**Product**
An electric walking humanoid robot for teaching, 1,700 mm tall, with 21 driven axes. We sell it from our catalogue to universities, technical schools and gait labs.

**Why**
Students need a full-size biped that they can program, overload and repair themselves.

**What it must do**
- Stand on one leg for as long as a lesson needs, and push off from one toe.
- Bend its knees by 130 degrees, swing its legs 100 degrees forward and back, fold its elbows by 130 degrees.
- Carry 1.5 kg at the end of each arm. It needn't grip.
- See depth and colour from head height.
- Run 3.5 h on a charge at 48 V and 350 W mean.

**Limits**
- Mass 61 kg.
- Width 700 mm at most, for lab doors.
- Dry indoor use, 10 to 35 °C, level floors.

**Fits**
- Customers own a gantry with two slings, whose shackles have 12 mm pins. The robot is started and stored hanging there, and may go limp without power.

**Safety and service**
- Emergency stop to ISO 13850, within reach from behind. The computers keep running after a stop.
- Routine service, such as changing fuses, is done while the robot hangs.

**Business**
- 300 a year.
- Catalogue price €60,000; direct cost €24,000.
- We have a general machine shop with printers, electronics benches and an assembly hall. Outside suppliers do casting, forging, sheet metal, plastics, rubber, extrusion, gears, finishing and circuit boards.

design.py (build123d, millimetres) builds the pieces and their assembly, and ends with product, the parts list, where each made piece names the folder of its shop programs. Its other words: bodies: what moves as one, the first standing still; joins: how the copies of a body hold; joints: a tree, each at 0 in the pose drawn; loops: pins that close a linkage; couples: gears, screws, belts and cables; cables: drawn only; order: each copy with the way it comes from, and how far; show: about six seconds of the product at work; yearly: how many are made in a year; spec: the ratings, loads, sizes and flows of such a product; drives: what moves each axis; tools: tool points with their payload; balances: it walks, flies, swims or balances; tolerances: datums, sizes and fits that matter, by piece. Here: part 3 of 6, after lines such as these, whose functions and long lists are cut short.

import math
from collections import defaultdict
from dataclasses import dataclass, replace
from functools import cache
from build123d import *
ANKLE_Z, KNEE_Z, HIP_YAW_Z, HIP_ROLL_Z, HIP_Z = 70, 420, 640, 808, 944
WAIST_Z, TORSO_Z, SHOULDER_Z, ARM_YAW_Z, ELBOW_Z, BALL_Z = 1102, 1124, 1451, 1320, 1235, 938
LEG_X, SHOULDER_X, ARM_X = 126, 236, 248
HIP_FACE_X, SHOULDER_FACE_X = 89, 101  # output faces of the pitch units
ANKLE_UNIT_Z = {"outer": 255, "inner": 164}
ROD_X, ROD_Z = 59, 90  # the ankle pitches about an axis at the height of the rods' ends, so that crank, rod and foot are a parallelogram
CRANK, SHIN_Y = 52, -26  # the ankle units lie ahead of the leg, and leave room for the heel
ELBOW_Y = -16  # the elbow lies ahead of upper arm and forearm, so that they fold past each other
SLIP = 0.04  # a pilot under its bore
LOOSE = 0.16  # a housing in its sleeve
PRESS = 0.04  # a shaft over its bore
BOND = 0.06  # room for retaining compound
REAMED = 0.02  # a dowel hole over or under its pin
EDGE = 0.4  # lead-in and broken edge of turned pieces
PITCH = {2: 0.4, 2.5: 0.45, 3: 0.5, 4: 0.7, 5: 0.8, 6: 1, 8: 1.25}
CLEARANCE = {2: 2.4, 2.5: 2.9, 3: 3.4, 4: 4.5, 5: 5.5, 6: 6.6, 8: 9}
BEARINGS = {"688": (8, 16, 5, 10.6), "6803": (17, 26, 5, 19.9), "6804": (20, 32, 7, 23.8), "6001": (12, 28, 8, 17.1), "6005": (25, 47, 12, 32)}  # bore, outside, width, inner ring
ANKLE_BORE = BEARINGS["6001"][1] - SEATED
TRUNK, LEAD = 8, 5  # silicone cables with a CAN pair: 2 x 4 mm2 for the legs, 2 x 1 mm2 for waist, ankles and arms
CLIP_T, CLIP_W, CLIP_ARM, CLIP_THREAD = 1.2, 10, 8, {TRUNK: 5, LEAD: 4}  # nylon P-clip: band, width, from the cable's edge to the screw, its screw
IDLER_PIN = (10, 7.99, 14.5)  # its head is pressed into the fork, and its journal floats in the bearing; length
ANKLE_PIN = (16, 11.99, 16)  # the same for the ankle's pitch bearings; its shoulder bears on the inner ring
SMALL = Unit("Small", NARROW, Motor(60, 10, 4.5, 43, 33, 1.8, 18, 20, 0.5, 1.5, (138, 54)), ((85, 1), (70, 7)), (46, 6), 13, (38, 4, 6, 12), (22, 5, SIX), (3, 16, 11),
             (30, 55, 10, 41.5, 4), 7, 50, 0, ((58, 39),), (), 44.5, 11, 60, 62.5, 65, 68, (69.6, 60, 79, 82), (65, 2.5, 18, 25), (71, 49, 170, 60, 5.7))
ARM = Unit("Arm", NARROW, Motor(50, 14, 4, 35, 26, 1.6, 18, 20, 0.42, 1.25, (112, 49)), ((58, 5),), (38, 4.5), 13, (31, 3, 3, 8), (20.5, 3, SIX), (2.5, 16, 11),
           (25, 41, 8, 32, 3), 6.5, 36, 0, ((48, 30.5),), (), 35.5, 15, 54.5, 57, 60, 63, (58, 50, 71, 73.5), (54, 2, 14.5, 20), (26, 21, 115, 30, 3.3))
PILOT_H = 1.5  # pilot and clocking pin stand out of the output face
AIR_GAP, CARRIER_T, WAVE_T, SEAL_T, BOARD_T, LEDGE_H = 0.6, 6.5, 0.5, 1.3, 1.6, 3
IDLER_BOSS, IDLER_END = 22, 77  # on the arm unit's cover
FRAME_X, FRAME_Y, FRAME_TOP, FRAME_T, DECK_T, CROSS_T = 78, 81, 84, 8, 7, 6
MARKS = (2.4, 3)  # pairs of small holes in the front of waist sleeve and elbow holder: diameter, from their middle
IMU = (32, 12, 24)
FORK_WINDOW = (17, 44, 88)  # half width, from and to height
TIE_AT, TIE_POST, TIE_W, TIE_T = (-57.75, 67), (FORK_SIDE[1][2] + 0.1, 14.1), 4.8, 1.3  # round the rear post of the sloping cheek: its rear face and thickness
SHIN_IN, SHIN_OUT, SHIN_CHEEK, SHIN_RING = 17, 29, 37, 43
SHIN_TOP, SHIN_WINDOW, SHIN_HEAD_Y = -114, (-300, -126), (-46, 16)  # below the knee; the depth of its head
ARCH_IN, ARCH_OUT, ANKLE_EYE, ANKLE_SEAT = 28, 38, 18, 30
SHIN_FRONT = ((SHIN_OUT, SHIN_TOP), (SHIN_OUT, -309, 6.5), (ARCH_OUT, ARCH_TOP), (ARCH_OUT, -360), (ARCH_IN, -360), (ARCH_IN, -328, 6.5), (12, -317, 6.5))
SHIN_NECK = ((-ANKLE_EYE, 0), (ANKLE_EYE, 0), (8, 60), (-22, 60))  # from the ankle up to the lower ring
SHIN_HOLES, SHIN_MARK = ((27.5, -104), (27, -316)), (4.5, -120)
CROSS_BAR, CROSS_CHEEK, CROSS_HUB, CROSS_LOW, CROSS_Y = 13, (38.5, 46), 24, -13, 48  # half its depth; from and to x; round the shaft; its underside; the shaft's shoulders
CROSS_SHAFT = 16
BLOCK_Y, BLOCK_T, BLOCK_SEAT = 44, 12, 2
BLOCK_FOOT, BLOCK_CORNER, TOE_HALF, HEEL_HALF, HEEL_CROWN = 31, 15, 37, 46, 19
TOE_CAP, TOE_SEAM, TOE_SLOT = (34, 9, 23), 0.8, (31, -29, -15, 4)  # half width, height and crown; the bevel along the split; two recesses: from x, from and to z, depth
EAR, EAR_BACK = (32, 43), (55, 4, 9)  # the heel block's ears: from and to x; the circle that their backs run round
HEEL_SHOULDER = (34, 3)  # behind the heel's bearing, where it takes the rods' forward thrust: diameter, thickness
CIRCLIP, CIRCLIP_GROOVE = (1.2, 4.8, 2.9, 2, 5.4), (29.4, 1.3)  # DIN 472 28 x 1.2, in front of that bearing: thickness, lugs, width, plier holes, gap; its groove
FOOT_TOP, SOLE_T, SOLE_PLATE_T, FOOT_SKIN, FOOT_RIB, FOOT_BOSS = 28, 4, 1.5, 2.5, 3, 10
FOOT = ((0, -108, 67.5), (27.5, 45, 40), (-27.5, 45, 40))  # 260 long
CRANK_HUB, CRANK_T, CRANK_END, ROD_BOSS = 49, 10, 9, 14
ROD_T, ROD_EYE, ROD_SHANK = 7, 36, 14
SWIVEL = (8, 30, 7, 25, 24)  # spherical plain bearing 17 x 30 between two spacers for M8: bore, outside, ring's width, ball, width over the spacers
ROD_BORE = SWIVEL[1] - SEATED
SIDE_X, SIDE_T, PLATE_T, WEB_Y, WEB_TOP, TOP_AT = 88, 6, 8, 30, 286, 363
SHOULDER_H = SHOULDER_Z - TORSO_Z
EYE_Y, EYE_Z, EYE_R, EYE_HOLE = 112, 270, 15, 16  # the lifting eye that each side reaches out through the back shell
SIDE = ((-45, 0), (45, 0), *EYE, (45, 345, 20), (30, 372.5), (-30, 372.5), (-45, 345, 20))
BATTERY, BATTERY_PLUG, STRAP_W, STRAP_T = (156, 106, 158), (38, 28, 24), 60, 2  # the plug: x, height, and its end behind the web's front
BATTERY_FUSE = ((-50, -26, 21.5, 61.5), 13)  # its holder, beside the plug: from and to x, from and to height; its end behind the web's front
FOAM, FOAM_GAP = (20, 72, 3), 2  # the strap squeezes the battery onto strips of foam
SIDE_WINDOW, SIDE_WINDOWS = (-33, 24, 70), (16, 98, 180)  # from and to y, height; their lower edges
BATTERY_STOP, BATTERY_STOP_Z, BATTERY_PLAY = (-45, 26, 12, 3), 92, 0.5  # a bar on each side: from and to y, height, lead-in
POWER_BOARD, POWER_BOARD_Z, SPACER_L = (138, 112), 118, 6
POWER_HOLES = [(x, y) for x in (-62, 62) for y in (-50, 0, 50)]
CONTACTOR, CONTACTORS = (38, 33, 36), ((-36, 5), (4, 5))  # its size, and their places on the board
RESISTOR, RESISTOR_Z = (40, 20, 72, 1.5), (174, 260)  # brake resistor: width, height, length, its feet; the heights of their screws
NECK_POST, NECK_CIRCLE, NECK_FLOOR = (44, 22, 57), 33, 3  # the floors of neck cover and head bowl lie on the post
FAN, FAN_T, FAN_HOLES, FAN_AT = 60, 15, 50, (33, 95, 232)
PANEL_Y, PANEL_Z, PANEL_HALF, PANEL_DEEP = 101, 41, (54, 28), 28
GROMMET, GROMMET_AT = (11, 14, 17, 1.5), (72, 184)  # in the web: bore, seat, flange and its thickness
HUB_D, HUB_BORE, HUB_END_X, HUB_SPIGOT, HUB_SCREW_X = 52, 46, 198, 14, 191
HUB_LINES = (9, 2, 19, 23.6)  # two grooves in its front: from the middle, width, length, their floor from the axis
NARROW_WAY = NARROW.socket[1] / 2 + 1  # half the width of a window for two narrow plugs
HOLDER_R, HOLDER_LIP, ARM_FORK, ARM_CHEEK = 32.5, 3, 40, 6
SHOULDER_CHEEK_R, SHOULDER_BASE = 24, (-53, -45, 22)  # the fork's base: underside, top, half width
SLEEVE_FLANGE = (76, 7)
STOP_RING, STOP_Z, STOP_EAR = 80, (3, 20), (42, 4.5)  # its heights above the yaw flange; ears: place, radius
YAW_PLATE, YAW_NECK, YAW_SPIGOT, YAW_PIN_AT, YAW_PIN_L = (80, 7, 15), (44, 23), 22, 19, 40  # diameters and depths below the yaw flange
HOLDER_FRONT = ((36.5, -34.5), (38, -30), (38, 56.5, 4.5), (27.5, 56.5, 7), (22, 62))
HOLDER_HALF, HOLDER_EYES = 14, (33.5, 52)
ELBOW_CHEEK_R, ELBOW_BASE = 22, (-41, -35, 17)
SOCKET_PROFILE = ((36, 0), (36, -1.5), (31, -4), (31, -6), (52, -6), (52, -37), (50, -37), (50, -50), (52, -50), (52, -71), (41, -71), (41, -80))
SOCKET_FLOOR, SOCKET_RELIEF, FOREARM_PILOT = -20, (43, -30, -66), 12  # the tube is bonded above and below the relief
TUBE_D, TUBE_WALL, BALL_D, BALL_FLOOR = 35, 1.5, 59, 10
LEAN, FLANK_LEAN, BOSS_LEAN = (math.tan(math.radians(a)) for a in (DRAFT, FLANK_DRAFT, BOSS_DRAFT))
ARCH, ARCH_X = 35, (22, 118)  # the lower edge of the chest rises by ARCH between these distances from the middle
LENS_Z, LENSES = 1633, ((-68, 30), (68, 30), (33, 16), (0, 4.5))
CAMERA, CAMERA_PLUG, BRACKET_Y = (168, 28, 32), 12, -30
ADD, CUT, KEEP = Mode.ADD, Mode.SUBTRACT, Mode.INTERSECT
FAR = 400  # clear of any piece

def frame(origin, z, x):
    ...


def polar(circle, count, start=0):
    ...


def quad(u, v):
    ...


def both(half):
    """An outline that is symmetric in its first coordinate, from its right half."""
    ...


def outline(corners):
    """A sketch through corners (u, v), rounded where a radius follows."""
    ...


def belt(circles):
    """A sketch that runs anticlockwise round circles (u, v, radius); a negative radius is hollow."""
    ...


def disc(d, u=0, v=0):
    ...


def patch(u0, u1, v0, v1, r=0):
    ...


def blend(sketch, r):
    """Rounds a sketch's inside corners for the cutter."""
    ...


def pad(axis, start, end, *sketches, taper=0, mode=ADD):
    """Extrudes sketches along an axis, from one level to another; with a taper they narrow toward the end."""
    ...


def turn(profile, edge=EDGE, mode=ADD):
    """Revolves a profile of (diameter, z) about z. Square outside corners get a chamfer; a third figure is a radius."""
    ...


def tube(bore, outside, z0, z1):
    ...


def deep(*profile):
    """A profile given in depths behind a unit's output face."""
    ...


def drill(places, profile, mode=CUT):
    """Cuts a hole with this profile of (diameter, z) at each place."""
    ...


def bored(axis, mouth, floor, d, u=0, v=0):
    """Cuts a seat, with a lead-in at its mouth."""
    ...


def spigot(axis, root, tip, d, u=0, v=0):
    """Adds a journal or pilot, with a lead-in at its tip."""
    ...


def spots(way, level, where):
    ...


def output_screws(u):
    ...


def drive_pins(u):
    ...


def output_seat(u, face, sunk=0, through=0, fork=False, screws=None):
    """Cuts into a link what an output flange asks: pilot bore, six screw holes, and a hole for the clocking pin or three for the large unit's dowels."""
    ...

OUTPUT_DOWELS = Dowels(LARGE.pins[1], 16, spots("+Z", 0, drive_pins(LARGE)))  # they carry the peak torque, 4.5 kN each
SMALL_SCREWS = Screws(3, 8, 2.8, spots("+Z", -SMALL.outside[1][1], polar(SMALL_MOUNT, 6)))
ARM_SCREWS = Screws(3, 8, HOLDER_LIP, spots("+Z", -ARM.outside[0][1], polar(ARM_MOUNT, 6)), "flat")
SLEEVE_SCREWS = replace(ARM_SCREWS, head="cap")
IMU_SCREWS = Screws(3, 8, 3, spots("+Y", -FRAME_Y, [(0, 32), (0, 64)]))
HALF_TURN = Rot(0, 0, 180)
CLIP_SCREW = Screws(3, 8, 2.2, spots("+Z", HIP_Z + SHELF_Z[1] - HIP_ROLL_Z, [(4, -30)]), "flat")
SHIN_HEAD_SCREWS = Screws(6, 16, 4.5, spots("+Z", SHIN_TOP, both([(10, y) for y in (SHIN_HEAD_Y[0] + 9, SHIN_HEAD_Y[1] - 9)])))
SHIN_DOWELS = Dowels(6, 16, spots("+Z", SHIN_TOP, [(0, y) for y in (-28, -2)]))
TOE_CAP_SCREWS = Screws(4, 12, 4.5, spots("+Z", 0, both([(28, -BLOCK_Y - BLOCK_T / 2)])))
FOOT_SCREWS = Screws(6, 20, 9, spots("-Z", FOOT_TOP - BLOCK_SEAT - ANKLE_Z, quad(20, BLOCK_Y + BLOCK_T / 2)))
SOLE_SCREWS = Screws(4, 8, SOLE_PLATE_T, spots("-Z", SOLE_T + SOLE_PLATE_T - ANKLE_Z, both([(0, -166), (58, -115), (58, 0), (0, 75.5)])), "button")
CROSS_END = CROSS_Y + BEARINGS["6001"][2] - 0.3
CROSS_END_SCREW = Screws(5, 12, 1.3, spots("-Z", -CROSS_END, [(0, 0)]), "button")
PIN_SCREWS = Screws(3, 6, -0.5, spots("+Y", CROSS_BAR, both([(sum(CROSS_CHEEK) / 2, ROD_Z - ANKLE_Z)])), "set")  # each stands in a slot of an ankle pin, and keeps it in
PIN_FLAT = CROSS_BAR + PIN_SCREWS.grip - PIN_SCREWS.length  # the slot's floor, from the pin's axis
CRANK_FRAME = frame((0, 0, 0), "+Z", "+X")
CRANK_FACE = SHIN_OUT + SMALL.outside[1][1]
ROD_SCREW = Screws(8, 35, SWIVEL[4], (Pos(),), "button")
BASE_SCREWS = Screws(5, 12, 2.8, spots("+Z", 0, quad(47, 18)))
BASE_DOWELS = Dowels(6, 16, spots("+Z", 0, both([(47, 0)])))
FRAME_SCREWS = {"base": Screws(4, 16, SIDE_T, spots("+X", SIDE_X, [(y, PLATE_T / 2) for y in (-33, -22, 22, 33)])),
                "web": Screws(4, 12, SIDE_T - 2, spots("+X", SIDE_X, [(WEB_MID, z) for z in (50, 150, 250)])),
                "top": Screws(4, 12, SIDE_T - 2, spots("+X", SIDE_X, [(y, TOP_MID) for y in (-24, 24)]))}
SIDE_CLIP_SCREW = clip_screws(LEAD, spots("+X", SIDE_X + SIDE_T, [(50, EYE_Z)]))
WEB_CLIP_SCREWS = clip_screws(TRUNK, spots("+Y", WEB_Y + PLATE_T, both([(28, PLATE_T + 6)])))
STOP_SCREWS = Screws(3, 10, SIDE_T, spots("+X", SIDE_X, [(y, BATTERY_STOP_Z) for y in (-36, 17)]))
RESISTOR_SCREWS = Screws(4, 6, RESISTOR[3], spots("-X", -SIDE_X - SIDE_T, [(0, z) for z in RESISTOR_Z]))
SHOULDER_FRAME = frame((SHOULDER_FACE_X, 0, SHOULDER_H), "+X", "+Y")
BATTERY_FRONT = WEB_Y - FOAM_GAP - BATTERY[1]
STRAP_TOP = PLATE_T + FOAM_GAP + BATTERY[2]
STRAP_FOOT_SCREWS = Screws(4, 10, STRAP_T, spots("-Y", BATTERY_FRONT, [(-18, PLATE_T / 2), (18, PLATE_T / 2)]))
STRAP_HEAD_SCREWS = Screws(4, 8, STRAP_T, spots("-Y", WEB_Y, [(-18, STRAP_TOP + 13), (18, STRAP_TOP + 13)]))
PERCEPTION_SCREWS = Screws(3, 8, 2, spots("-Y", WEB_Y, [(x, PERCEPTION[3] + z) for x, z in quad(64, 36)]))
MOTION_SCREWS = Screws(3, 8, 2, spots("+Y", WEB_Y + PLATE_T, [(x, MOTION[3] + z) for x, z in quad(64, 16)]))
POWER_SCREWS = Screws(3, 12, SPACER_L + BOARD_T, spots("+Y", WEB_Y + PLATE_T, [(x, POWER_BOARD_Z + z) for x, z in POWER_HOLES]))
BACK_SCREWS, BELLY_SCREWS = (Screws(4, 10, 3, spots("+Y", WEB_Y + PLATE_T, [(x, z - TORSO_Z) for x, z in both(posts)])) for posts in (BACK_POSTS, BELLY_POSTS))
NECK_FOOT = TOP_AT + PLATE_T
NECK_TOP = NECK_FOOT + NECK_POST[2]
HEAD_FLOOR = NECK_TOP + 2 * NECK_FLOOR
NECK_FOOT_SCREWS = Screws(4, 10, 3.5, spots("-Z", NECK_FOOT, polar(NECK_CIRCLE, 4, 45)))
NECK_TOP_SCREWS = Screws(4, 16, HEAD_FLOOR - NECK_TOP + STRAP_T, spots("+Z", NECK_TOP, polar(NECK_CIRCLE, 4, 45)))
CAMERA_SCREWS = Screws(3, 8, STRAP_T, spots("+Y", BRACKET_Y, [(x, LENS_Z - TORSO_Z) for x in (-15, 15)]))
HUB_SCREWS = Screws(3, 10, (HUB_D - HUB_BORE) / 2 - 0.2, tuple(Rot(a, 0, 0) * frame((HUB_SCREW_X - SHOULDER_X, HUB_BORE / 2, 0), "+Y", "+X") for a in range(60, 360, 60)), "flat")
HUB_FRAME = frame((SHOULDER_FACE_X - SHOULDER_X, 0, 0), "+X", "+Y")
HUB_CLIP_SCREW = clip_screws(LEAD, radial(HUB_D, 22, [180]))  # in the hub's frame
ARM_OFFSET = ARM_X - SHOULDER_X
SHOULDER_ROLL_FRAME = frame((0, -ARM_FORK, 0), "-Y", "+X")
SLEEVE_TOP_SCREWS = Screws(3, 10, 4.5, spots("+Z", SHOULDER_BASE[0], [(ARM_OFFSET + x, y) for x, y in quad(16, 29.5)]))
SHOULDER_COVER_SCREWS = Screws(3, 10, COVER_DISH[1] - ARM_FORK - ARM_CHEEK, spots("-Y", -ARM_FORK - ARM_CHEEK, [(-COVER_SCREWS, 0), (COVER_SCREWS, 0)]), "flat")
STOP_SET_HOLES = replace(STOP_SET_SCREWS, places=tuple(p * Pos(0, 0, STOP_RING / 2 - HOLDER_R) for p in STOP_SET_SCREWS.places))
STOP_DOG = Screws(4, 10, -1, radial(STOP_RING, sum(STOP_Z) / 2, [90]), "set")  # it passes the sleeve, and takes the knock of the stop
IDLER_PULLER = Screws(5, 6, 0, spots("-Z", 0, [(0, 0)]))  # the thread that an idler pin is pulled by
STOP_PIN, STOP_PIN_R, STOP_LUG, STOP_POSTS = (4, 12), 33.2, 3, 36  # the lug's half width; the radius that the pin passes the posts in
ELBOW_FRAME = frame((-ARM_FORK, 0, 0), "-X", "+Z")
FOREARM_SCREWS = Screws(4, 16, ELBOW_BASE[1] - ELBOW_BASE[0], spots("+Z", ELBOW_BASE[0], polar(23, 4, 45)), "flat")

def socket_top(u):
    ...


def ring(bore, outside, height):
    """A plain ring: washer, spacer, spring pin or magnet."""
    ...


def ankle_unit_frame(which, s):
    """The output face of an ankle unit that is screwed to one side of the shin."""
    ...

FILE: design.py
def make_shin_frame():
    """One piece for either leg: a head, two rings for each ankle unit, and the arch over the ankle. Its origin lies on the knee axis."""
    ankle, heights, (_, seat, width, _) = ROD_Z - KNEE_Z, [z - KNEE_Z for z in ANKLE_UNIT_Z.values()], BEARINGS["6001"]
    with BuildSketch() as side:
        add([patch(*SHIN_HEAD_Y, heights[0], SHIN_TOP), patch(SHIN_Y - 22, SHIN_Y + 22, *heights[::-1]), outline(SHIN_NECK).translate((0, ankle, 0)), disc(2 * ANKLE_EYE, 0, ankle)])
        add([disc(2 * SHIN_RING, SHIN_Y, z) for z in heights])
    with BuildPart() as part:
        pad("Y", -FAR, FAR, outline(both(SHIN_FRONT)))
        pad("X", -FAR, FAR, blend(side.sketch, 8.5), mode=KEEP)
        pad("Y", -FAR, FAR, patch(-SHIN_IN, SHIN_IN, *SHIN_WINDOW, 6.5), mode=CUT)
        pad("X", -FAR, FAR, disc(seat - 5, 0, ankle), mode=CUT)
        for s in (1, -1):
            for z in heights:
                bored("X", s * SHIN_OUT, 0, SMALL.outside[1][0] + SLIP, SHIN_Y, z)
            bored("X", s * ARCH_OUT, s * ANKLE_SEAT, ANKLE_BORE, 0, ankle)
            SMALL_SCREWS.at(*[ankle_unit_frame(which, s) for which in ANKLE_UNIT_Z]).tap()
        pad("Y", -FAR, -ANKLE_EYE + 3, *[disc(3.5, *p) for p in both(SHIN_HOLES[1:])], mode=CUT)
        pad("Y", -FAR, SHIN_HEAD_Y[0] + 4, disc(SHIN_MARK[0], 0, SHIN_MARK[1]), mode=CUT)
        SHIN_HEAD_SCREWS.tap(SHIN_TOP - SHIN_WINDOW[1] + 1)
        SHIN_DOWELS.slip(SHIN_TOP - SHIN_WINDOW[1])
    return part.part


def make_ankle_cross():
    """A cradle that hangs on the pitch pins outside the shin's arch, and carries the roll shaft under it. Its origin lies on that shaft."""
    (inner, outer), pitch = CROSS_CHEEK, ROD_Z - ANKLE_Z
    front = both(((outer - 5, CROSS_LOW), (outer, CROSS_LOW + 5), (outer, FAR), (inner, FAR), (inner, 0, 3.5)))
    with BuildPart() as part:
        pad("Y", -CROSS_BAR, CROSS_BAR, outline(front))
        pad("Y", -CROSS_BAR, CROSS_BAR, blend(disc(CROSS_HUB) + patch(-CROSS_HUB, CROSS_HUB, CROSS_LOW, 0), 6.5))
        pad("X", -FAR, FAR, patch(-CROSS_BAR, CROSS_BAR, CROSS_LOW, pitch) + disc(2 * CROSS_BAR, 0, pitch), mode=KEEP)
        bored("Y", -CROSS_BAR, CROSS_BAR, CROSS_SHAFT - REAMED)
        for s in (1, -1):
            bored("X", s * outer, s * inner, ANKLE_PIN[0] - REAMED, 0, pitch)
        PIN_SCREWS.tap(CROSS_BAR - PIN_FLAT)
    return part.part


def make_ankle_shaft():
    """It is pressed into the cross from the front, up to its shoulder."""
    journal, seat = BEARINGS["6001"][0], CROSS_SHAFT - REAMED + PRESS
    with BuildPart() as part:
        turn([(0, -CROSS_END), (journal, -CROSS_END), (journal, -CROSS_Y), (CROSS_SHAFT - 0.5, -CROSS_Y), (CROSS_SHAFT - 0.5, -CROSS_BAR), (seat, -CROSS_BAR), (seat, CROSS_BAR),
              (CROSS_SHAFT + 1.5, CROSS_BAR), (CROSS_SHAFT + 1.5, CROSS_Y), (journal, CROSS_Y), (journal, CROSS_END), (0, CROSS_END)], edge=0.3)
        CROSS_END_SCREW.at(Pos(), Rot(180, 0, 0)).tap()
    return part.part


def make_ankle_pin():
    head, journal, length = ANKLE_PIN[0] - REAMED + PRESS, *ANKLE_PIN[1:]
    shoulder, middle, slot = CROSS_CHEEK[1] - ARCH_OUT, (CROSS_CHEEK[1] - CROSS_CHEEK[0]) / 2, PIN_SCREWS.d + 0.1
    with BuildPart() as part:
        turn([(0, 0), (head, 0), (head, shoulder), (journal, shoulder), (journal, length), (0, length)], edge=0.3)
        pad("X", PIN_FLAT, FAR, patch(-FAR, FAR, middle - slot / 2, middle + slot / 2), mode=CUT)
        IDLER_PULLER.tap()
    return part.part


def block_seat(bore, mouth=-BLOCK_Y - BLOCK_T, floor=-CROSS_Y):
    """The bearing seat of a block that stands in front of the ankle."""
    bored("Y", mouth, floor, bore)
    pad("Y", -FAR, 0, disc(BEARINGS["6001"][1] - 5), mode=CUT)


BLOCK_LOW = FOOT_TOP - BLOCK_SEAT - ANKLE_Z
TOE_BORE = BEARINGS["6001"][1] + REAMED  # the cap holds the outer ring, and can't pinch it


def make_toe_block():
    """The lower half of the toe's bearing housing, which is split at the axis."""
    (start, low, high, depth), front, corner = TOE_SLOT, -BLOCK_Y - BLOCK_T, TOE_HALF - BLOCK_FOOT
    with BuildPart() as part:
        pad("Y", front, -BLOCK_Y, outline(both(((BLOCK_FOOT, BLOCK_LOW), (BLOCK_FOOT, BLOCK_LOW + BLOCK_SEAT, 2.1), (TOE_HALF, BLOCK_LOW + BLOCK_SEAT + 1.5 * corner), (TOE_HALF, -corner), (TOE_CAP[0], 0)))))
        chamfer(faces().sort_by(Axis.Y)[0].edges().sort_by(Axis.Z)[-1], TOE_SEAM)
        pad("Y", front, front + depth, *[patch(s * start, s * FAR, low, high, 2.1) for s in (1, -1)], mode=CUT)
        block_seat(TOE_BORE)
        TOE_CAP_SCREWS.tap()
        FOOT_SCREWS.only(lambda p: p.Y < 0).tap()
    return part.part


def make_toe_bearing_cap():
    half, height, crown = TOE_CAP
    with BuildPart() as part:
        pad("Y", -BLOCK_Y - BLOCK_T, -BLOCK_Y, blend(patch(-half, half, 0, height) + (disc(2 * crown) & patch(-FAR, FAR, 0, FAR)), 2.1))
        chamfer(faces().sort_by(Axis.Y)[0].edges().sort_by(Axis.Z)[0], TOE_SEAM)
        block_seat(TOE_BORE)
        TOE_CAP_SCREWS.clear(height)
    return part.part


def make_heel_block():
    """Drawn in front of the ankle like the toe block; it stands behind it."""
    (inner, outer), flank, rod, seat = EAR, BLOCK_LOW + BLOCK_CORNER, ROD_Z - ANKLE_Z, ROD_X - SWIVEL[4] / 2
    (shoulder, t), (groove, width), (y, z, r), back = HEEL_SHOULDER, CIRCLIP_GROOVE, EAR_BACK, -BLOCK_Y - BLOCK_T
    with BuildPart() as part:
        face = both(((BLOCK_FOOT, BLOCK_LOW), (HEEL_HALF, flank), (HEEL_HALF, 0), (outer, 0), (outer, 8), (inner, 8), (inner, 0, 6.5)))
        pad("Y", back, -BLOCK_Y, outline(face), blend(disc(2 * HEEL_CROWN) + patch(-inner, inner, -1, 0), 6.5))
        pad("Y", back, back - t, disc(shoulder))
        for s in (1, -1):  # the ears' heads pass under the lower ankle unit's flange
            pad("X", s * inner, s * outer, belt(((back, flank + 5, 0), (-BLOCK_Y, flank + 5, 0), (-BLOCK_Y, 8, 0), (-CRANK, rod, ROD_BOSS / 2), (-y, z, r))))
            pad("X", s * outer, s * seat, disc(ROD_BOSS, -CRANK, rod))
            pad("X", s * inner, s * seat, disc(ROD_SCREW.d, -CRANK, rod), mode=CUT)
        block_seat(ANKLE_BORE, -BLOCK_Y, back)
        pad("Y", -CROSS_Y, width - CROSS_Y, disc(groove), mode=CUT)
        FOOT_SCREWS.only(lambda p: p.Y < 0).tap()
    return part.part


def make_foot():
    """Its origin lies at the ankle."""
    low, top, half = SOLE_T + SOLE_PLATE_T - ANKLE_Z, FOOT_TOP - ANKLE_Z, BLOCK_FOOT
    seats, rib = ((-BLOCK_Y - BLOCK_T, -BLOCK_Y), (BLOCK_Y, BLOCK_Y + BLOCK_T)), FOOT_RIB / 2
    with BuildSketch() as pockets:
        add(belt([(x, y, r - FOOT_RIB) for x, y, r in FOOT]))
        for bar in (patch(-rib, rib, -FAR, FAR), *[patch(-FAR, FAR, y - rib, y + rib) for y in (-115, 0)], *[patch(-half - 7, half + 7, y0 - 1.5, y1 + 1.5) for y0, y1 in seats],
                    *[patch(-FAR, FAR, (y0 + y1) / 2 - rib, (y0 + y1) / 2 + rib) for y0, y1 in seats]):
            add(bar, mode=CUT)
        add([disc(FOOT_BOSS, p.position.X, p.position.Y) for p in SOLE_SCREWS.places], mode=CUT)
        offset(amount=-6.5)
        offset(amount=6.5)
    with BuildPart() as part:
        pad("Z", low, top, belt(FOOT))
        pad("Z", low, top - FOOT_SKIN, *pockets.faces(), mode=CUT)
        for y0, y1 in seats:  # of the two blocks
            pad("Z", BLOCK_LOW, top, patch(-half - 5, half + 5, y0 - SLIP, y1 + SLIP, 3.5), mode=CUT)
        FOOT_SCREWS.clear(20)
        SOLE_SCREWS.tap()
    return part.part


def sole_holes(d):
    """Diameter and place: for the sole's own screws, and for a key to the four screws of the foot."""
    return [(size, p.position.X, p.position.Y) for size, screws in ((d, SOLE_SCREWS), (12, FOOT_SCREWS)) for p in screws.places]


SOLE_HOLES, SOLE_PLATE_HOLES = sole_holes(10), sole_holes(CLEARANCE[SOLE_SCREWS.d])


def make_sole():
    with BuildPart() as part:
        pad("Z", 0, SOLE_T, belt(FOOT))
        pad("Z", 0, SOLE_T, *[disc(*h) for h in SOLE_HOLES], mode=CUT)
    return part.part


def make_sole_plate():  # it closes the foot's pockets and backs the whole sole
    with BuildPart() as part:
        pad("Z", 0, SOLE_PLATE_T, belt(FOOT))
        pad("Z", 0, SOLE_PLATE_T, *[disc(*h) for h in SOLE_PLATE_HOLES], mode=CUT)
    return part.part

def make_ankle_crank():
    seat = ROD_X - SWIVEL[4] / 2 - CRANK_FACE
    with BuildPart() as part:
        pad("Z", 0, CRANK_T, belt(((0, 0, CRANK_HUB / 2), (CRANK, 0, CRANK_END))))
        pad("Z", CRANK_T, seat, disc(ROD_BOSS, CRANK))
        pad("Z", 0, seat, disc(ROD_SCREW.d, CRANK), mode=CUT)
        output_seat(SMALL, CRANK_FRAME, 5, CRANK_T)
    return part.part


def rod(length):
    with BuildPart() as part:
        with BuildSketch():
            with Locations((0, 0), (length, 0)):
                Circle(ROD_EYE / 2)
            Rectangle(length, ROD_SHANK, align=(Align.MIN, Align.CENTER))
            fillet([v for v in vertices() if abs(abs(v.Y) - ROD_SHANK / 2) < 0.01], 12)
        extrude(amount=ROD_T / 2, both=True)
        for x in (0, length):
            bored("Z", ROD_T / 2, -ROD_T / 2, ROD_BORE, x)
    return part.part


def make_long_rod():
    return rod(math.hypot(ANKLE_UNIT_Z["outer"] - ROD_Z, SHIN_Y))


def make_short_rod():
    return rod(math.hypot(ANKLE_UNIT_Z["inner"] - ROD_Z, SHIN_Y))


# ================================================================ torso frame (origin: the middle of the base plate's underside
def make_torso_base():
    with BuildPart() as part:
        pad("Z", 0, PLATE_T, outline(both(((SIDE_X, 45), (SIDE_X, -45), (SIDE_X - 33, BATTERY_FRONT)))))
        pad("Z", 0, PLATE_T, patch(-30, 30, -64, 24, 12), patch(-23, 23, WEB_Y + PLATE_T, FAR, 6.5), *[patch(s * 57, s * 74, -36, 22, 6.5) for s in (1, -1)], mode=CUT)
        BASE_SCREWS.clear(6)
        BASE_DOWELS.tight(PLATE_T)
        FRAME_SCREWS["base"].at(Pos(), HALF_TURN).tap()
        STRAP_FOOT_SCREWS.tap()
    return part.part


def torso_side(windows):
    front, back, height = SIDE_WINDOW
    with BuildPart() as part:
        pad("X", SIDE_X, SIDE_X + SIDE_T, outline(SIDE))
        pad("X", SIDE_X, SIDE_X + SIDE_T, *[patch(front, back, z, z + height, 12) for z in windows], disc(EYE_HOLE, EYE_Y, EYE_Z), mode=CUT)
        STOP_SCREWS.clear()
        bored("X", SIDE_X + SIDE_T, SIDE_X, SMALL.outside[1][0] + SLIP, 0, SHOULDER_H)
        for screws in FRAME_SCREWS.values():
            screws.clear(SIDE_T - screws.grip)
        SIDE_CLIP_SCREW.tap(SIDE_T)
        SMALL_SCREWS.at(SHOULDER_FRAME).tap(SIDE_T)
    return part.part


def make_torso_side():
    return torso_side(SIDE_WINDOWS)


def make_right_torso_side():
    """It is whole under the brake resistor, which it cools and screens from the battery."""
    with BuildPart() as part:
        add(mirror(torso_side(SIDE_WINDOWS[:-1]), Plane.YZ, mode=Mode.PRIVATE))
        RESISTOR_SCREWS.tap(SIDE_T)
    return part.part


def make_battery_stop():
    """For the left side; turned over, for the right. The battery slides in between the two."""
    (front, back, height, lead), face = BATTERY_STOP, BATTERY[0] / 2 + BATTERY_PLAY
    with BuildPart() as part:
        pad("Z", BATTERY_STOP_Z - height / 2, BATTERY_STOP_Z + height / 2, outline([(SIDE_X, front), (SIDE_X, back), (face, back), (face, front + 2 * lead), (face + lead, front)]))
        insert_holes(STOP_SCREWS)
    return part.part


def flipped(screws):
    """The same screws on the robot's right."""
    return replace(screws, places=tuple(frame((-p.position.X, p.position.Y, p.position.Z), "-X", "+Y") for p in screws.places))


def make_torso_web():
    back = WEB_Y + PLATE_T
    windows = [patch(-59, 59, 20, 66, 12), patch(-47, 47, 80, 168, 12), disc(GROMMET[1], *GROMMET_AT), patch(-54, 54, 192, 274, 12), *[patch(s * 68, s * 82, 58, 118, 6.5) for s in (1, -1)]]
    with BuildPart() as part:
        pad("Y", WEB_Y, back, patch(-SIDE_X, SIDE_X, PLATE_T, WEB_TOP))
        pad("Y", WEB_Y, back, *windows, mode=CUT)
        for screws in (FRAME_SCREWS["web"], flipped(FRAME_SCREWS["web"])):
            screws.tap()
        for screws in (STRAP_HEAD_SCREWS, PERCEPTION_SCREWS, MOTION_SCREWS, POWER_SCREWS, WEB_CLIP_SCREWS, BACK_SCREWS, BELLY_SCREWS):
            screws.tap(PLATE_T)
    return part.part


def make_torso_top():
    with BuildPart() as part:
        pad("Z", TOP_AT, NECK_FOOT, patch(-SIDE_X, SIDE_X, -30, 30))
        pad("Z", TOP_AT, NECK_FOOT, *[patch(s * 32, s * 72, -18, 18, 9) for s in (1, -1)], mode=CUT)
        bored("Z", NECK_FOOT, TOP_AT, NECK_POST[1] + 2)
        FRAME_SCREWS["top"].at(Pos(), HALF_TURN).tap()
        NECK_FOOT_SCREWS.clear(5)
    return part.part


def make_neck_post():
    outside, bore, _ = NECK_POST
    with BuildPart() as part:
        turn([(bore, NECK_FOOT - 2), (bore + 2 - SLIP, NECK_FOOT - 2), (bore + 2 - SLIP, NECK_FOOT), (outside, NECK_FOOT), (outside, NECK_FOOT + 12),
              (bore + 8, NECK_FOOT + 12), (bore + 8, NECK_TOP - 12), (outside, NECK_TOP - 12), (outside, NECK_TOP), (bore, NECK_TOP)], edge=0.3)
        NECK_FOOT_SCREWS.tap()
        NECK_TOP_SCREWS.tap()
    return part.part


def bent(path, t, width):
    """A strip whose inside follows a path of (y, z); it lies to the left of it, and bends at a radius of one thickness."""
    points, left, right = [Vector(p) for p in path], [], []
    for k, p in enumerate(points):
        a, b = (points[max(k, 1)] - points[max(k, 1) - 1]).normalized(), (points[min(k + 1, len(points) - 1)] - points[min(k + 1, len(points) - 1) - 1]).normalized()
        shift, hand = Vector(-a.Y - b.Y, a.X + b.X) * (t / (1 + a.dot(b))), round(a.cross(b).Z)
        right.append((p.X, p.Y, *([t * (1.5 + hand / 2)] if hand else [])))
        left.append((*tuple(p + shift)[:2], *([t * (1.5 - hand / 2)] if hand else [])))
    pad("X", -width / 2, width / 2, outline(right + left[::-1]))


STRAP_PATH = ((BATTERY_FRONT, 0), (BATTERY_FRONT, STRAP_TOP), (WEB_Y, STRAP_TOP), (WEB_Y, STRAP_TOP + 19))
BRACKET_PATH = ((BRACKET_Y + STRAP_T, LENS_Z - TORSO_Z + 10), (BRACKET_Y + STRAP_T, HEAD_FLOOR + STRAP_T), (22, HEAD_FLOOR + STRAP_T))[::-1]
BRACKET_W, BRACKET_HOLE = 44, NECK_POST[1] + 3  # the cable rubs on the plastic below it, not on its edge


def make_battery_strap():
    with BuildPart() as part:
        bent(STRAP_PATH, STRAP_T, STRAP_W)
        STRAP_FOOT_SCREWS.clear()
        STRAP_HEAD_SCREWS.clear()
    return part.part


def make_camera_bracket():
    with BuildPart() as part:
        bent(BRACKET_PATH, STRAP_T, BRACKET_W)
        pad("Z", HEAD_FLOOR, HEAD_FLOOR + STRAP_T, disc(BRACKET_HOLE), mode=CUT)
        pad("Y", BRACKET_Y, BRACKET_Y + STRAP_T, disc(CAMERA_PLUG, 0, LENS_Z - TORSO_Z), mode=CUT)  # for the camera's plug
        NECK_TOP_SCREWS.clear()
        CAMERA_SCREWS.clear()
    return part.part


def make_power_board():
    width, height = POWER_BOARD
    with BuildPart() as part:
        pad("Z", 0, BOARD_T, patch(-width / 2, width / 2, -height / 2, height / 2))
        pad("Z", 0, BOARD_T, *[disc(3.2, *p) for p in POWER_HOLES], mode=CUT)
    return part.part


# ================================================================ arm (about the shoulder roll axis, the yaw flange or the elbow)
HUB_L = HUB_END_X - SHOULDER_FACE_X
HUB_FLOOR = output_screws(SMALL).grip


def make_shoulder_hub():
    with BuildPart() as part:
        turn([(SMALL.pilot, 0), (HUB_D, 0), (HUB_D, HUB_L), (HUB_BORE, HUB_L), (HUB_BORE, HUB_FLOOR), (SMALL.pilot, HUB_FLOOR)])
        output_seat(SMALL, Location(), 0, HUB_FLOOR)
        HUB_SCREWS.at(HUB_FRAME.inverse()).clear(1)
        drill(HUB_SCREWS.at(HUB_FRAME.inverse()).places, [(CLEARANCE[HUB_SCREWS.d], z) for z in (-1, 0)])
        pad("X", 0, FAR, patch(-8, 8, 20, 48, 6.5), patch(-NARROW_WAY, NARROW_WAY, HUB_L - 2 * HUB_SPIGOT, FAR, 6.5), mode=CUT)  # the arm's cable enters and leaves
        at, width, length, floor = HUB_LINES
        pad("X", -FAR, -floor, *[patch(y - width / 2, y + width / 2, HUB_L - length, FAR, 0.95) for y in (-at, at)], mode=CUT)
        HUB_CLIP_SCREW.tap((HUB_D - HUB_BORE) / 2 + 1)
    return part.part


def holder_seat(face, depth):
    """Cuts the seat of an arm unit: the lip that it is screwed to, and its bore, whose mouth lies at this depth."""
    (body, front), lip = ARM.outside[0], ARM.flange[0] + 2
    drill([face], deep((lip, 0), (lip, front), (body + LOOSE, front), (body + LOOSE, depth - EDGE), (body + LOOSE + 2 * EDGE, depth)))


HOLDER_FACE = ARM_FORK - ARM.outside[0][1] + HOLDER_LIP


def make_shoulder_bracket():
    """For the left arm; turned over, for the right."""
    half, end = HUB_D / 2, HUB_END_X - SHOULDER_X
    with BuildPart() as part:
        pad("Y", -HOLDER_FACE, HOLDER_R + 1, disc(2 * HOLDER_R))
        pad("Y", -half, half, blend(disc(2 * HOLDER_R) + patch(-HOLDER_R - 1, 0, -half + 3, half - 3), 8.5))
        spigot("X", -HOLDER_R - 1, end - HUB_SPIGOT, HUB_BORE - SLIP)
        holder_seat(SHOULDER_ROLL_FRAME, ARM_FORK + HOLDER_R + 1)
        pad("X", end - HUB_SPIGOT, 0, disc(28), mode=CUT)
        pad("Y", 5, FAR, patch(-FAR, 0, -NARROW_WAY, NARROW_WAY), mode=CUT)  # the cable's way from the hub to the socket
        ARM_SCREWS.at(SHOULDER_ROLL_FRAME).clear()
        HUB_SCREWS.tap(10)
    return part.part


def fork_cheeks(face):
    """Cuts the output's seat in one cheek of an arm fork, and the idler pin's hole in the other."""
    output_seat(ARM, face, 4, ARM_CHEEK, fork=True)
    drill([face], [(IDLER_PIN[0] - REAMED, -2 * ARM_FORK), (IDLER_PIN[0] - REAMED, -2 * ARM_FORK - ARM_CHEEK)])


def make_idler_pin():
    head, journal, length = IDLER_PIN[0] - REAMED + PRESS, *IDLER_PIN[1:]
    with BuildPart() as part:
        turn([(0, 0), (head, 0), (head, ARM_CHEEK), (journal, ARM_CHEEK), (journal, length), (0, length)], edge=0.3)
        IDLER_PULLER.tap()
    return part.part


def make_shoulder_fork():
    low, top, half = SHOULDER_BASE
    out = ARM_FORK + ARM_CHEEK
    with BuildPart() as part:
        pad("Y", -out, out, belt(((ARM_OFFSET - half, low - 2, 0), (ARM_OFFSET + half, low - 2, 0), (ARM_OFFSET + half, top, 0), (0, 0, SHOULDER_CHEEK_R), (ARM_OFFSET - half, top, 0))))
        pad("X", -FAR, FAR, outline([(-ARM_FORK, FAR), (-ARM_FORK, top, 6.5), (ARM_FORK, top, 6.5), (ARM_FORK, FAR)]), mode=CUT)
        pad("Z", low - 2, low, disc(FAR, ARM_OFFSET) - disc(ARM.outside[0][0], ARM_OFFSET), mode=CUT)  # leaves a pilot for the sleeve
        pad("Z", low - 2, top, disc(IDLER_BOSS + 4, ARM_OFFSET), mode=CUT)
        fork_cheeks(SHOULDER_ROLL_FRAME)
        SLEEVE_TOP_SCREWS.clear(4)
        SHOULDER_COVER_SCREWS.at(Pos(), HALF_TURN).tap(ARM_CHEEK)
    return part.part


def make_right_shoulder_fork():
    with BuildPart() as part:
        add(mirror(make_shoulder_fork(), Plane.YZ, mode=Mode.PRIVATE))
    return part.part


def make_arm_sleeve():
    """Its origin lies at the yaw flange, with z upward."""
    (flange, t), top, front, seat = SLEEVE_FLANGE, SHOULDER_Z + SHOULDER_BASE[0] - ARM_YAW_Z, ARM.outside[0][1], ARM.outside[0][0] + LOOSE
    down = frame((0, 0, 0), "-Z", "+Y")
    with BuildPart() as part:
        turn([(ARM.flange[0] + 2, front - HOLDER_LIP), (2 * HOLDER_R - LOOSE, front - HOLDER_LIP), (2 * HOLDER_R - LOOSE, top - t), (flange, top - t), (flange, top), (seat, top), (seat, front), (ARM.flange[0] + 2, front)])
        pad("Y", 0, FAR, patch(-NARROW_WAY, NARROW_WAY, ARM.board_at, socket_top(ARM) + 1.4, 3.5), mode=CUT)  # window for the socket
        drill(STOP_DOG.places, [(STOP_DOG.d + 0.1, 0), (STOP_DOG.d + 0.1, -13)])
        SLEEVE_SCREWS.at(down).clear()
        SLEEVE_TOP_SCREWS.at(Pos(-ARM_OFFSET, 0, SHOULDER_Z - ARM_YAW_Z)).tap(t)
    return part.part


def make_yaw_stop_ring():
    """Two posts hang from its sides, and behind them a lug, which the yaw hub's pin meets at 171 degrees either way."""
    (low, top), (ear, r) = STOP_Z, STOP_EAR
    with BuildPart() as part:
        pad("Z", 1 - YAW_PLATE[1], low, *[(disc(STOP_RING) - disc(2 * STOP_POSTS)) & patch(s * 24, s * FAR, -20, -6) for s in (1, -1)], disc(STOP_RING) & patch(-STOP_LUG, STOP_LUG, 0, FAR))
        pad("Z", low, top, blend(disc(STOP_RING) + patch(-ear - r, ear + r, -4, 4), 3.5))
        pad("Y", -FAR, FAR, patch(-ear - r, ear + r, low, top, 6) + patch(-STOP_RING / 2, STOP_RING / 2, -FAR, low), mode=KEEP)
        bored("Z", top, -FAR, 2 * HOLDER_R)
        pad("Y", -FAR, FAR, *[disc(4.5, s * (ear + 0.5), (low + top) / 2) for s in (1, -1)], mode=CUT)
        STOP_SET_HOLES.tap(9)
        STOP_DOG.tap(9)
    return part.part


def make_yaw_hub():
    """In the yaw unit's frame: z runs downward."""
    (plate, top, low), (neck, end) = YAW_PLATE, YAW_NECK
    with BuildPart() as part:
        turn([(ARM.pilot, 0), (ARM.flange[0], 0), (ARM.flange[0], top), (plate, top), (plate, low), (neck, low), (neck, end), (YAW_SPIGOT, end), (YAW_SPIGOT, top), (ARM.pilot, top)])
        drill([Pos(*drive_pins(ARM)[0])], [(ARM.pins[1] + 0.1, 0), (ARM.pins[1] + 0.1, PILOT_H + 1)])
        YAW_HUB_SCREWS.clear(end)
        pad("X", -FAR, FAR, disc(4, 0, YAW_PIN_AT), mode=CUT)
        pad("Z", top, low, disc(STOP_PIN[0] - REAMED, 0, STOP_PIN_R), mode=CUT)
    return part.part


YAW_HUB_SCREWS = replace(output_screws(ARM), grip=11, length=16)
HOLDER_MARKS = spots("-Y", -HOLDER_R, [(HOLDER_FACE - 3, z) for z in (-MARKS[1], MARKS[1])])


@cache
def elbow_holder():
    top = ARM_YAW_Z - ELBOW_Z - YAW_NECK[1]
    with BuildPart() as part:
        pad("X", -HOLDER_FACE, HOLDER_FACE, blend(disc(2 * HOLDER_R) + patch(-ELBOW_Y - HOLDER_HALF, -ELBOW_Y + HOLDER_HALF, 0, top), 8.5))
        pad("Y", -FAR, FAR, outline(both(HOLDER_FRONT)), mode=KEEP)
        pad("Y", -FAR, FAR, *[disc(5.5, s * HOLDER_EYES[0], HOLDER_EYES[1]) for s in (1, -1)], mode=CUT)
        pad("Y", 3 - HOLDER_HALF - ELBOW_Y, FAR, patch(-27, 27, 38, 54, 6.5), mode=CUT)
        spigot("Z", top, top + 14, YAW_SPIGOT - SLIP, 0, -ELBOW_Y)
        holder_seat(ELBOW_FRAME, ARM_FORK + HOLDER_FACE)
        pad("X", ARM.board_at - ARM_FORK - 2, FAR, patch(0, FAR, -NARROW_WAY, NARROW_WAY), mode=CUT)  # window for the socket
        pad("X", -FAR, FAR, disc(4, -ELBOW_Y, ARM_YAW_Z - ELBOW_Z - YAW_PIN_AT), mode=CUT)
        ARM_SCREWS.at(ELBOW_FRAME * Rot(0, 0, 90)).clear()
    return part.part


def marked_holder(holder):
    """On both arms the two marks lie toward the robot's left."""
    with BuildPart() as part:
        add(holder)
        drill(HOLDER_MARKS, [(MARKS[0], 0), (MARKS[0], -4)])
    return part.part


def make_elbow_holder():
    return marked_holder(elbow_holder())


def make_right_elbow_holder():
    return marked_holder(elbow_holder().mirror(Plane.YZ))


def make_elbow_fork():
    low, top, half = ELBOW_BASE
    out = ARM_FORK + ARM_CHEEK
    with BuildPart() as part:
        pad("X", -out, out, belt(((-ELBOW_Y - half, low, 0), (-ELBOW_Y + half, low, 0), (-ELBOW_Y + half, top, 0), (0, 0, ELBOW_CHEEK_R))))
        pad("Y", -FAR, FAR, outline([(-out, FAR), (-out, low, 5), (out, low, 5), (out, FAR), (ARM_FORK, FAR), (ARM_FORK, top, 4.5), (-ARM_FORK, top, 4.5), (-ARM_FORK, FAR)]), mode=KEEP)
        bored("Z", low, top, FOREARM_PILOT, 0, -ELBOW_Y)
        fork_cheeks(ELBOW_FRAME)
        FOREARM_SCREWS.at(Pos(0, -ELBOW_Y, 0)).clear()
    return part.part


def make_right_elbow_fork():
    with BuildPart() as part:
        add(mirror(make_elbow_fork(), Plane.YZ, mode=Mode.PRIVATE))
    return part.part


def make_forearm_socket():
    """Its origin lies on the face that the fork is screwed to."""
    seat, (wide, high, low) = TUBE_D + BOND, SOCKET_RELIEF
    with BuildPart() as part:
        turn([(0, 2), (FOREARM_PILOT - SLIP, 2), (FOREARM_PILOT - SLIP, 0), *SOCKET_PROFILE, (seat, SOCKET_PROFILE[-1][1]),
              (seat, low), (wide, low), (wide, high), (seat, high), (seat, SOCKET_FLOOR), (0, SOCKET_FLOOR)])
        FOREARM_SCREWS.at(Pos(0, 0, -ELBOW_BASE[0])).tap()
    return part.part


TUBE_TOP = ELBOW_Z + ELBOW_BASE[0] + SOCKET_FLOOR
TUBE_L = TUBE_TOP - BALL_Z + BALL_FLOOR


def make_forearm_tube():
    return ring(TUBE_D - 2 * TUBE_WALL, TUBE_D, TUBE_L)


def make_hand_ball():
    with BuildPart() as part:
        Sphere(BALL_D / 2)
        pad("Z", -BALL_FLOOR, FAR, disc(TUBE_D + BOND), mode=CUT)
        pad("Z", 22, FAR, disc(BALL_D), mode=CUT)
    return part.part


# ================================================================ other bought pieces, drawn simply
def make_rod_swivel_ring():
    _, outside, width, ball, _ = SWIVEL
    with BuildPart() as part:
        Cylinder(outside / 2, width)
        Sphere(ball / 2 + 0.05, mode=CUT)
    return part.part


def make_rod_swivel_ball():
    """The ball and its two waisted spacers, which let the rod lean by 44 degrees, as one piece."""
    bore, _, _, ball, width = SWIVEL
    with BuildPart() as part:
        Sphere(ball / 2)
        turn([(0, -width / 2), (13, -width / 2), (11, 1 - width / 2), (11, width / 2 - 1), (13, width / 2), (0, width / 2)], edge=0)
        Cylinder(bore / 2 + 0.05, 2 * width, mode=CUT)
    return part.part


def make_heel_circlip():
    """As it is sprung into its groove; it thins toward its lugs."""
    (t, lug, width, eye, gap), r = CIRCLIP, CIRCLIP_GROOVE[0] / 2
    circle, across = 2 * (r - lug + eye), gap / 2 + eye
    with BuildPart() as part:
        pad("Z", 0, t, disc(2 * r) - disc(2 * r - 1.6 * width, 0, -0.2 * width), disc(2 * r) & patch(-across - eye, across + eye, -r, lug - r))
        pad("Z", 0, t, patch(-gap / 2, gap / 2, -FAR, 0), *[disc(eye, s * across, -math.sqrt(circle ** 2 / 4 - across ** 2)) for s in (1, -1)], mode=CUT)
    return part.part


def dowel(d, length):
    with BuildPart() as part:
        turn(tube(0, d, 0, length), edge=0.3)
    return part.part


def make_output_dowel():
    """DIN 7979, with a thread to pull it by."""
    with BuildPart() as part:
        add(dowel(OUTPUT_DOWELS.d, OUTPUT_DOWELS.length))
        pad("Z", OUTPUT_DOWELS.length - 9, OUTPUT_DOWELS.length, disc(5 - PITCH[5]), mode=CUT)
    return part.part


def make_battery():
    width, depth, height = BATTERY
    with BuildPart() as part:
        pad("X", -width / 2, width / 2, patch(BATTERY_FRONT, BATTERY_FRONT + depth, STRAP_TOP - height, STRAP_TOP, 4))
        pad("Z", 0, STRAP_TOP, outline(both(((width / 2, WEB_Y), (width / 2, BATTERY_FRONT, 22)))), mode=KEEP)
        pad("Y", BATTERY_FRONT + depth, WEB_Y + BATTERY_PLUG[2], patch(BATTERY_PLUG[0] - 13, BATTERY_PLUG[0] + 13, BATTERY_PLUG[1] - 6, BATTERY_PLUG[1] + 6, 3))  # its plug stands through the web
        pad("Y", BATTERY_FRONT + depth, WEB_Y + BATTERY_FUSE[1], patch(*BATTERY_FUSE[0], 3))  # and so does its fuse holder
    return part.part


def make_battery_pad():
    with BuildPart() as part:
        Box(*FOAM, align=(Align.CENTER, Align.CENTER, Align.MIN))
    return part.part


def make_contactor():
    width, depth, height = CONTACTOR
    with BuildPart() as part:
        pad("Z", 0, height, patch(-width / 2, width / 2, -depth / 2, depth / 2, 1))
    return part.part


def make_brake_resistor():
    """It lies flat on the right side."""
    (width, height, length, foot), face, (low, high) = RESISTOR, -SIDE_X - SIDE_T, RESISTOR_Z
    with BuildPart() as part:
        pad("X", face, face - foot, patch(-width / 2, width / 2, low - 5, high + 5, 2))
        pad("Z", (low + high - length) / 2, (low + high + length) / 2, patch(face - height, face, -width / 2, width / 2, 1))
        RESISTOR_SCREWS.clear()
    return part.part


def computer(sizes, screws, way):
    """A finned case on a foot plate that lies on the web."""
    width, depth, height, z = sizes
    face = screws.places[0].position.Y
    with BuildPart() as part:
        pad("Y", face, face + way * screws.grip, patch(-69, 69, z - max(abs(p.position.Z - z) for p in screws.places) - 5, z + max(abs(p.position.Z - z) for p in screws.places) + 5, 3))
        pad("Y", face, face + way * depth, patch(-width / 2, width / 2, z - height / 2, z + height / 2, 6))
        pad("Y", face + way * (depth - 8), face + way * depth, *[patch(x - 2.5, x + 2.5, 0, FAR) for x in range(-48, 49, 8)], mode=CUT)
        screws.clear()
    return part.part


def make_inertial_unit():
    width, depth, height = IMU
    middle = sum(p.position.Z for p in IMU_SCREWS.places) / 2
    with BuildPart() as part:
        pad("Y", -FRAME_Y, IMU_SCREWS.grip - FRAME_Y, patch(-width / 2, width / 2, middle - 21, middle + 21, 3))
        pad("Y", -FRAME_Y, depth - FRAME_Y, patch(-width / 2, width / 2, middle - height / 2, middle + height / 2, 2))
        IMU_SCREWS.clear()
    return part.part


def make_depth_camera():
    (width, depth, height), z = CAMERA, LENS_Z - TORSO_Z
    with BuildPart() as part:
        pad("Y", BRACKET_Y - depth, BRACKET_Y, patch(-width / 2, width / 2, z - height / 2, z + height / 2, height / 2 - 1))
        for x, window in LENSES:
            front = -74 if window > 20 else -84
            pad("Y", front, BRACKET_Y, disc(window - 2, x, z))
            if window > 10:
                drill([frame((x, front, z), "-Y", "+X")], [(window - 6, 0), (window - 6, -3), (window / 3, -5)])
        CAMERA_SCREWS.tap(8)
    return part.part


def make_fan():
    with BuildPart() as part:
        pad("Z", 0, FAN_T, patch(-FAN / 2, FAN / 2, -FAN / 2, FAN / 2, 4))
        pad("Z", 0, FAN_T, disc(FAN - 3), *[disc(CLEARANCE[3], *p) for p in quad(FAN_HOLES / 2, FAN_HOLES / 2)], mode=CUT)
        pad("Z", 0, FAN_T - 1, disc(24))
        pad("Z", 0, 2, patch(-FAN / 2, FAN / 2, -2, 2), patch(-2, 2, -FAN / 2, FAN / 2))
        with Locations((0, 0, FAN_T / 2 + 1)), PolarLocations(19, 7):
            Box(17, 13, 0.8, rotation=(40, 0, 0))
    return part.part


def panel_part(head):
    """A part for a 16 mm panel hole, with the profile of its head."""
    with BuildPart() as part:
        turn([(0, -PANEL_DEEP), (14, -PANEL_DEEP), (14, -12), (16, -12), (16, 0), *head], edge=0)
    return part.part


def make_stop_button():
    return panel_part([(22, 0), (22, 5), (16, 5), (16, 10), (30, 10), (30, 19, 5), (0, 19)])


def make_power_button():
    return panel_part([(18, 0), (18, 2), (12, 2), (12, 3), (0, 3)])


def make_reset_button():
    return panel_part([(18, 0), (18, 2), (12, 2), (12, 4), (0, 4)])


def make_charging_socket():
    return panel_part([(19, 0), (19, 2), (16, 2), (16, 7), (12.5, 7), (12.5, -3), (0, -3)])


def make_panel_nut():
    with BuildPart() as part:
        pad("Z", 0, 3, outline(polar(19 / math.cos(math.pi / 6), 6)) - disc(16))
    return part.part


def p_clip(d):
    """Its screw stands at the origin, and the cable runs along y."""
    x, z = -d / 2 - CLIP_ARM, d / 2 + CLIP_T
    with BuildPart() as part:
        pad("Y", -CLIP_W / 2, CLIP_W / 2, disc(d + 2 * CLIP_T, x, z) + patch(x, 5, 0, 2 * CLIP_T) - disc(d, x, z))
        pad("Z", 0, FAR, disc(CLIP_THREAD[d] + 0.4), mode=CUT)
    return part.part


def make_cable_tie():
    """Closed round a post of the knee fork and the cable behind it."""
    near, (far, thick), r = FORK_WINDOW[0], TIE_POST, TRUNK / 2 + 0.2
    band = lambda t: belt(((near, -thick / 2, t), (far, -thick / 2, t), (far + r, 0, r + t), (far, thick / 2, t), (near, thick / 2, t)))
    with BuildPart() as part:
        pad("Z", -TIE_W / 2, TIE_W / 2, band(TIE_T) - band(0))
        pad("Z", -4, 4, patch(near - 6, near - 1, -4, 4, 1))
    return part.part


def make_cable_saddle():
    """The saddle and its tie as one piece"""
    with BuildPart() as part:
        pad("Y", -5, 12, outline(both(((8.5, 0), (8.5, 11.5, 2)))))
        pad("Y", -5, 5, patch(-5, 5, CLIP_SCREW.grip, 12), mode=CUT)
        pad("Y", 5, 12, disc(TRUNK, 0, CLIP_SCREW.grip + TRUNK / 2), mode=CUT)
        replace(CLIP_SCREW, places=(Pos(),)).clear()
    return part.part


# ================================================================ shells: moulded, from bodies lofted through level sections
def smooth(rows, count):
    """Rows at even steps on curves that pass through the given ones and don't overshoot them."""
    steps = [math.hypot(b[0] - a[0], b[1] - a[1], b[2] - a[2]) for a, b in zip(rows, rows[1:])]
    rates = [[(v - u) / h for u, v in zip(a, b)] for a, b, h in zip(rows, rows[1:], steps)]
    slopes = [rates[0], *([2 * p * q / (p + q) if p * q > 0 else 0 for p, q in zip(a, b)] for a, b in zip(rates, rates[1:])), rates[-1]]
    out = []
    for i in range(count):
        s, k = i * sum(steps) / (count - 1), 0
        while k < len(steps) - 1 and s > steps[k]:
            s, k = s - steps[k], k + 1
        t, h = s / steps[k], steps[k]
        out.append([(1 + 2 * t) * (1 - t) ** 2 * a + t * (1 - t) ** 2 * h * p + t * t * (3 - 2 * t) * b + t * t * (t - 1) * h * q
                    for a, b, p, q in zip(rows[k], rows[k + 1], slopes[k], slopes[k + 1])])
    return out


def skin(*runs):
    """A solid from lofts that follow each other, with a crease between them and flat ends."""
    faces = [Face(runs[0][0]), Face(runs[-1][-1]), *[f for run in runs for f in Shell.make_loft(run, ruled=len(run) == 2).faces()]]
    return Solid(Shell(faces)).fix()


def around(angle, half, front, back, full, side=0):
    """A point of a superellipse; full is 2 for an ellipse, and more for a squarer section. The flanks of a front (side -1) or rear (1) shell lean in from the parting."""
    c, s = math.cos(angle), math.sin(angle)
    r = (abs(c) ** full + abs(s) ** full) ** (-1 / full)
    y = (back if s > 0 else front) * r * s
    return (half - FLANK_LEAN * side * y * (1 - (r * s) ** 2) ** 2) * r * c, y


def arch(x):
    t = min(max((ARCH_X[1] - abs(x)) / (ARCH_X[1] - ARCH_X[0]), 0), 1)
    return ARCH * t * t * (3 - 2 * t)


def spline(points, **how):
    return Edge.make_spline([Vector(p) for p in points], parameters=list(range(len(points))), **how)

def oval(z, half, front, back, full, rise=lambda x, y: 0, middle=0, side=0):
    flat = [around(math.tau * k / 36, half, front, back, full, side) for k in range(37)]
    ring = [Vector(middle + x, y, z + rise(x, y)) for x, y in flat]
    way = lambda k: (ring[k + 1] - ring[k - 1]) / 2
    return Wire([spline(ring[2:17], tangents=[way(2), way(16)], scale=False), spline(ring[16:] + ring[1:3], tangents=[way(16), way(2)], scale=False)])


def chest_section(row, inset, side):
    """Breastplate, two bevels, two flanks that lie back from them, and the back."""
    z, half, front, back, crease, bevel, sink, share = row
    drop = inset * min(max((z - 1430) / 55, 0), 1)
    half, front, back, full = half - inset * (1.3 if 1350 < z < 1430 else 1), front - inset, back - inset, 2.7
    crease -= inset * sink / 30
    angle = lambda x: -math.atan2((1 - (x / half) ** full) ** (1 / full), x / half)
    inner, outer, behind = angle(crease - bevel), angle(crease), math.radians(20)

    def place(a, back_by):
        x, y = around(a, half, front, back, full, side)
        return x, y + back_by, z - TORSO_Z - drop + share * arch(x)

    steps = lambda count: [k / count for k in range(count + 1)]
    plate = [place(-math.pi - inner + (math.pi + 2 * inner) * t, 0) for t in steps(8)]
    edge = [place(inner + (outer - inner) * t, 0.4 * sink * t) for t in steps(2)]
    flank = [place(outer + (behind - outer) * t, sink * (0.4 + 7 * t) * (1 - t) ** 5) for t in steps(10)]
    rear = [place(behind + (math.pi - 2 * behind) * t, 0) for t in steps(14)]
    other = lambda points: [(-x, y, h) for x, y, h in points[::-1]]
    return Wire([spline(p) for p in (plate, edge, flank, rear, other(flank), other(edge))])


@dataclass(frozen=True)
class Forms:
    """A moulded shell is its outside, which the cavity gives it, less its inside, which is the core."""
    outside: Part
    inside: Part

    def mirrored(self, plane):
        return Forms(self.outside.mirror(plane), self.inside.mirror(plane))

    def shell(self):
        with BuildPart() as shell:
            add(self.outside)
            add(self.inside, mode=CUT)
        return shell.part


FRONT, REAR = -1, 1


def halve(side, parting=0):
    pad("Y", side * parting, -side * FAR, patch(-FAR, FAR, -FAR, 2 * FAR), mode=CUT)
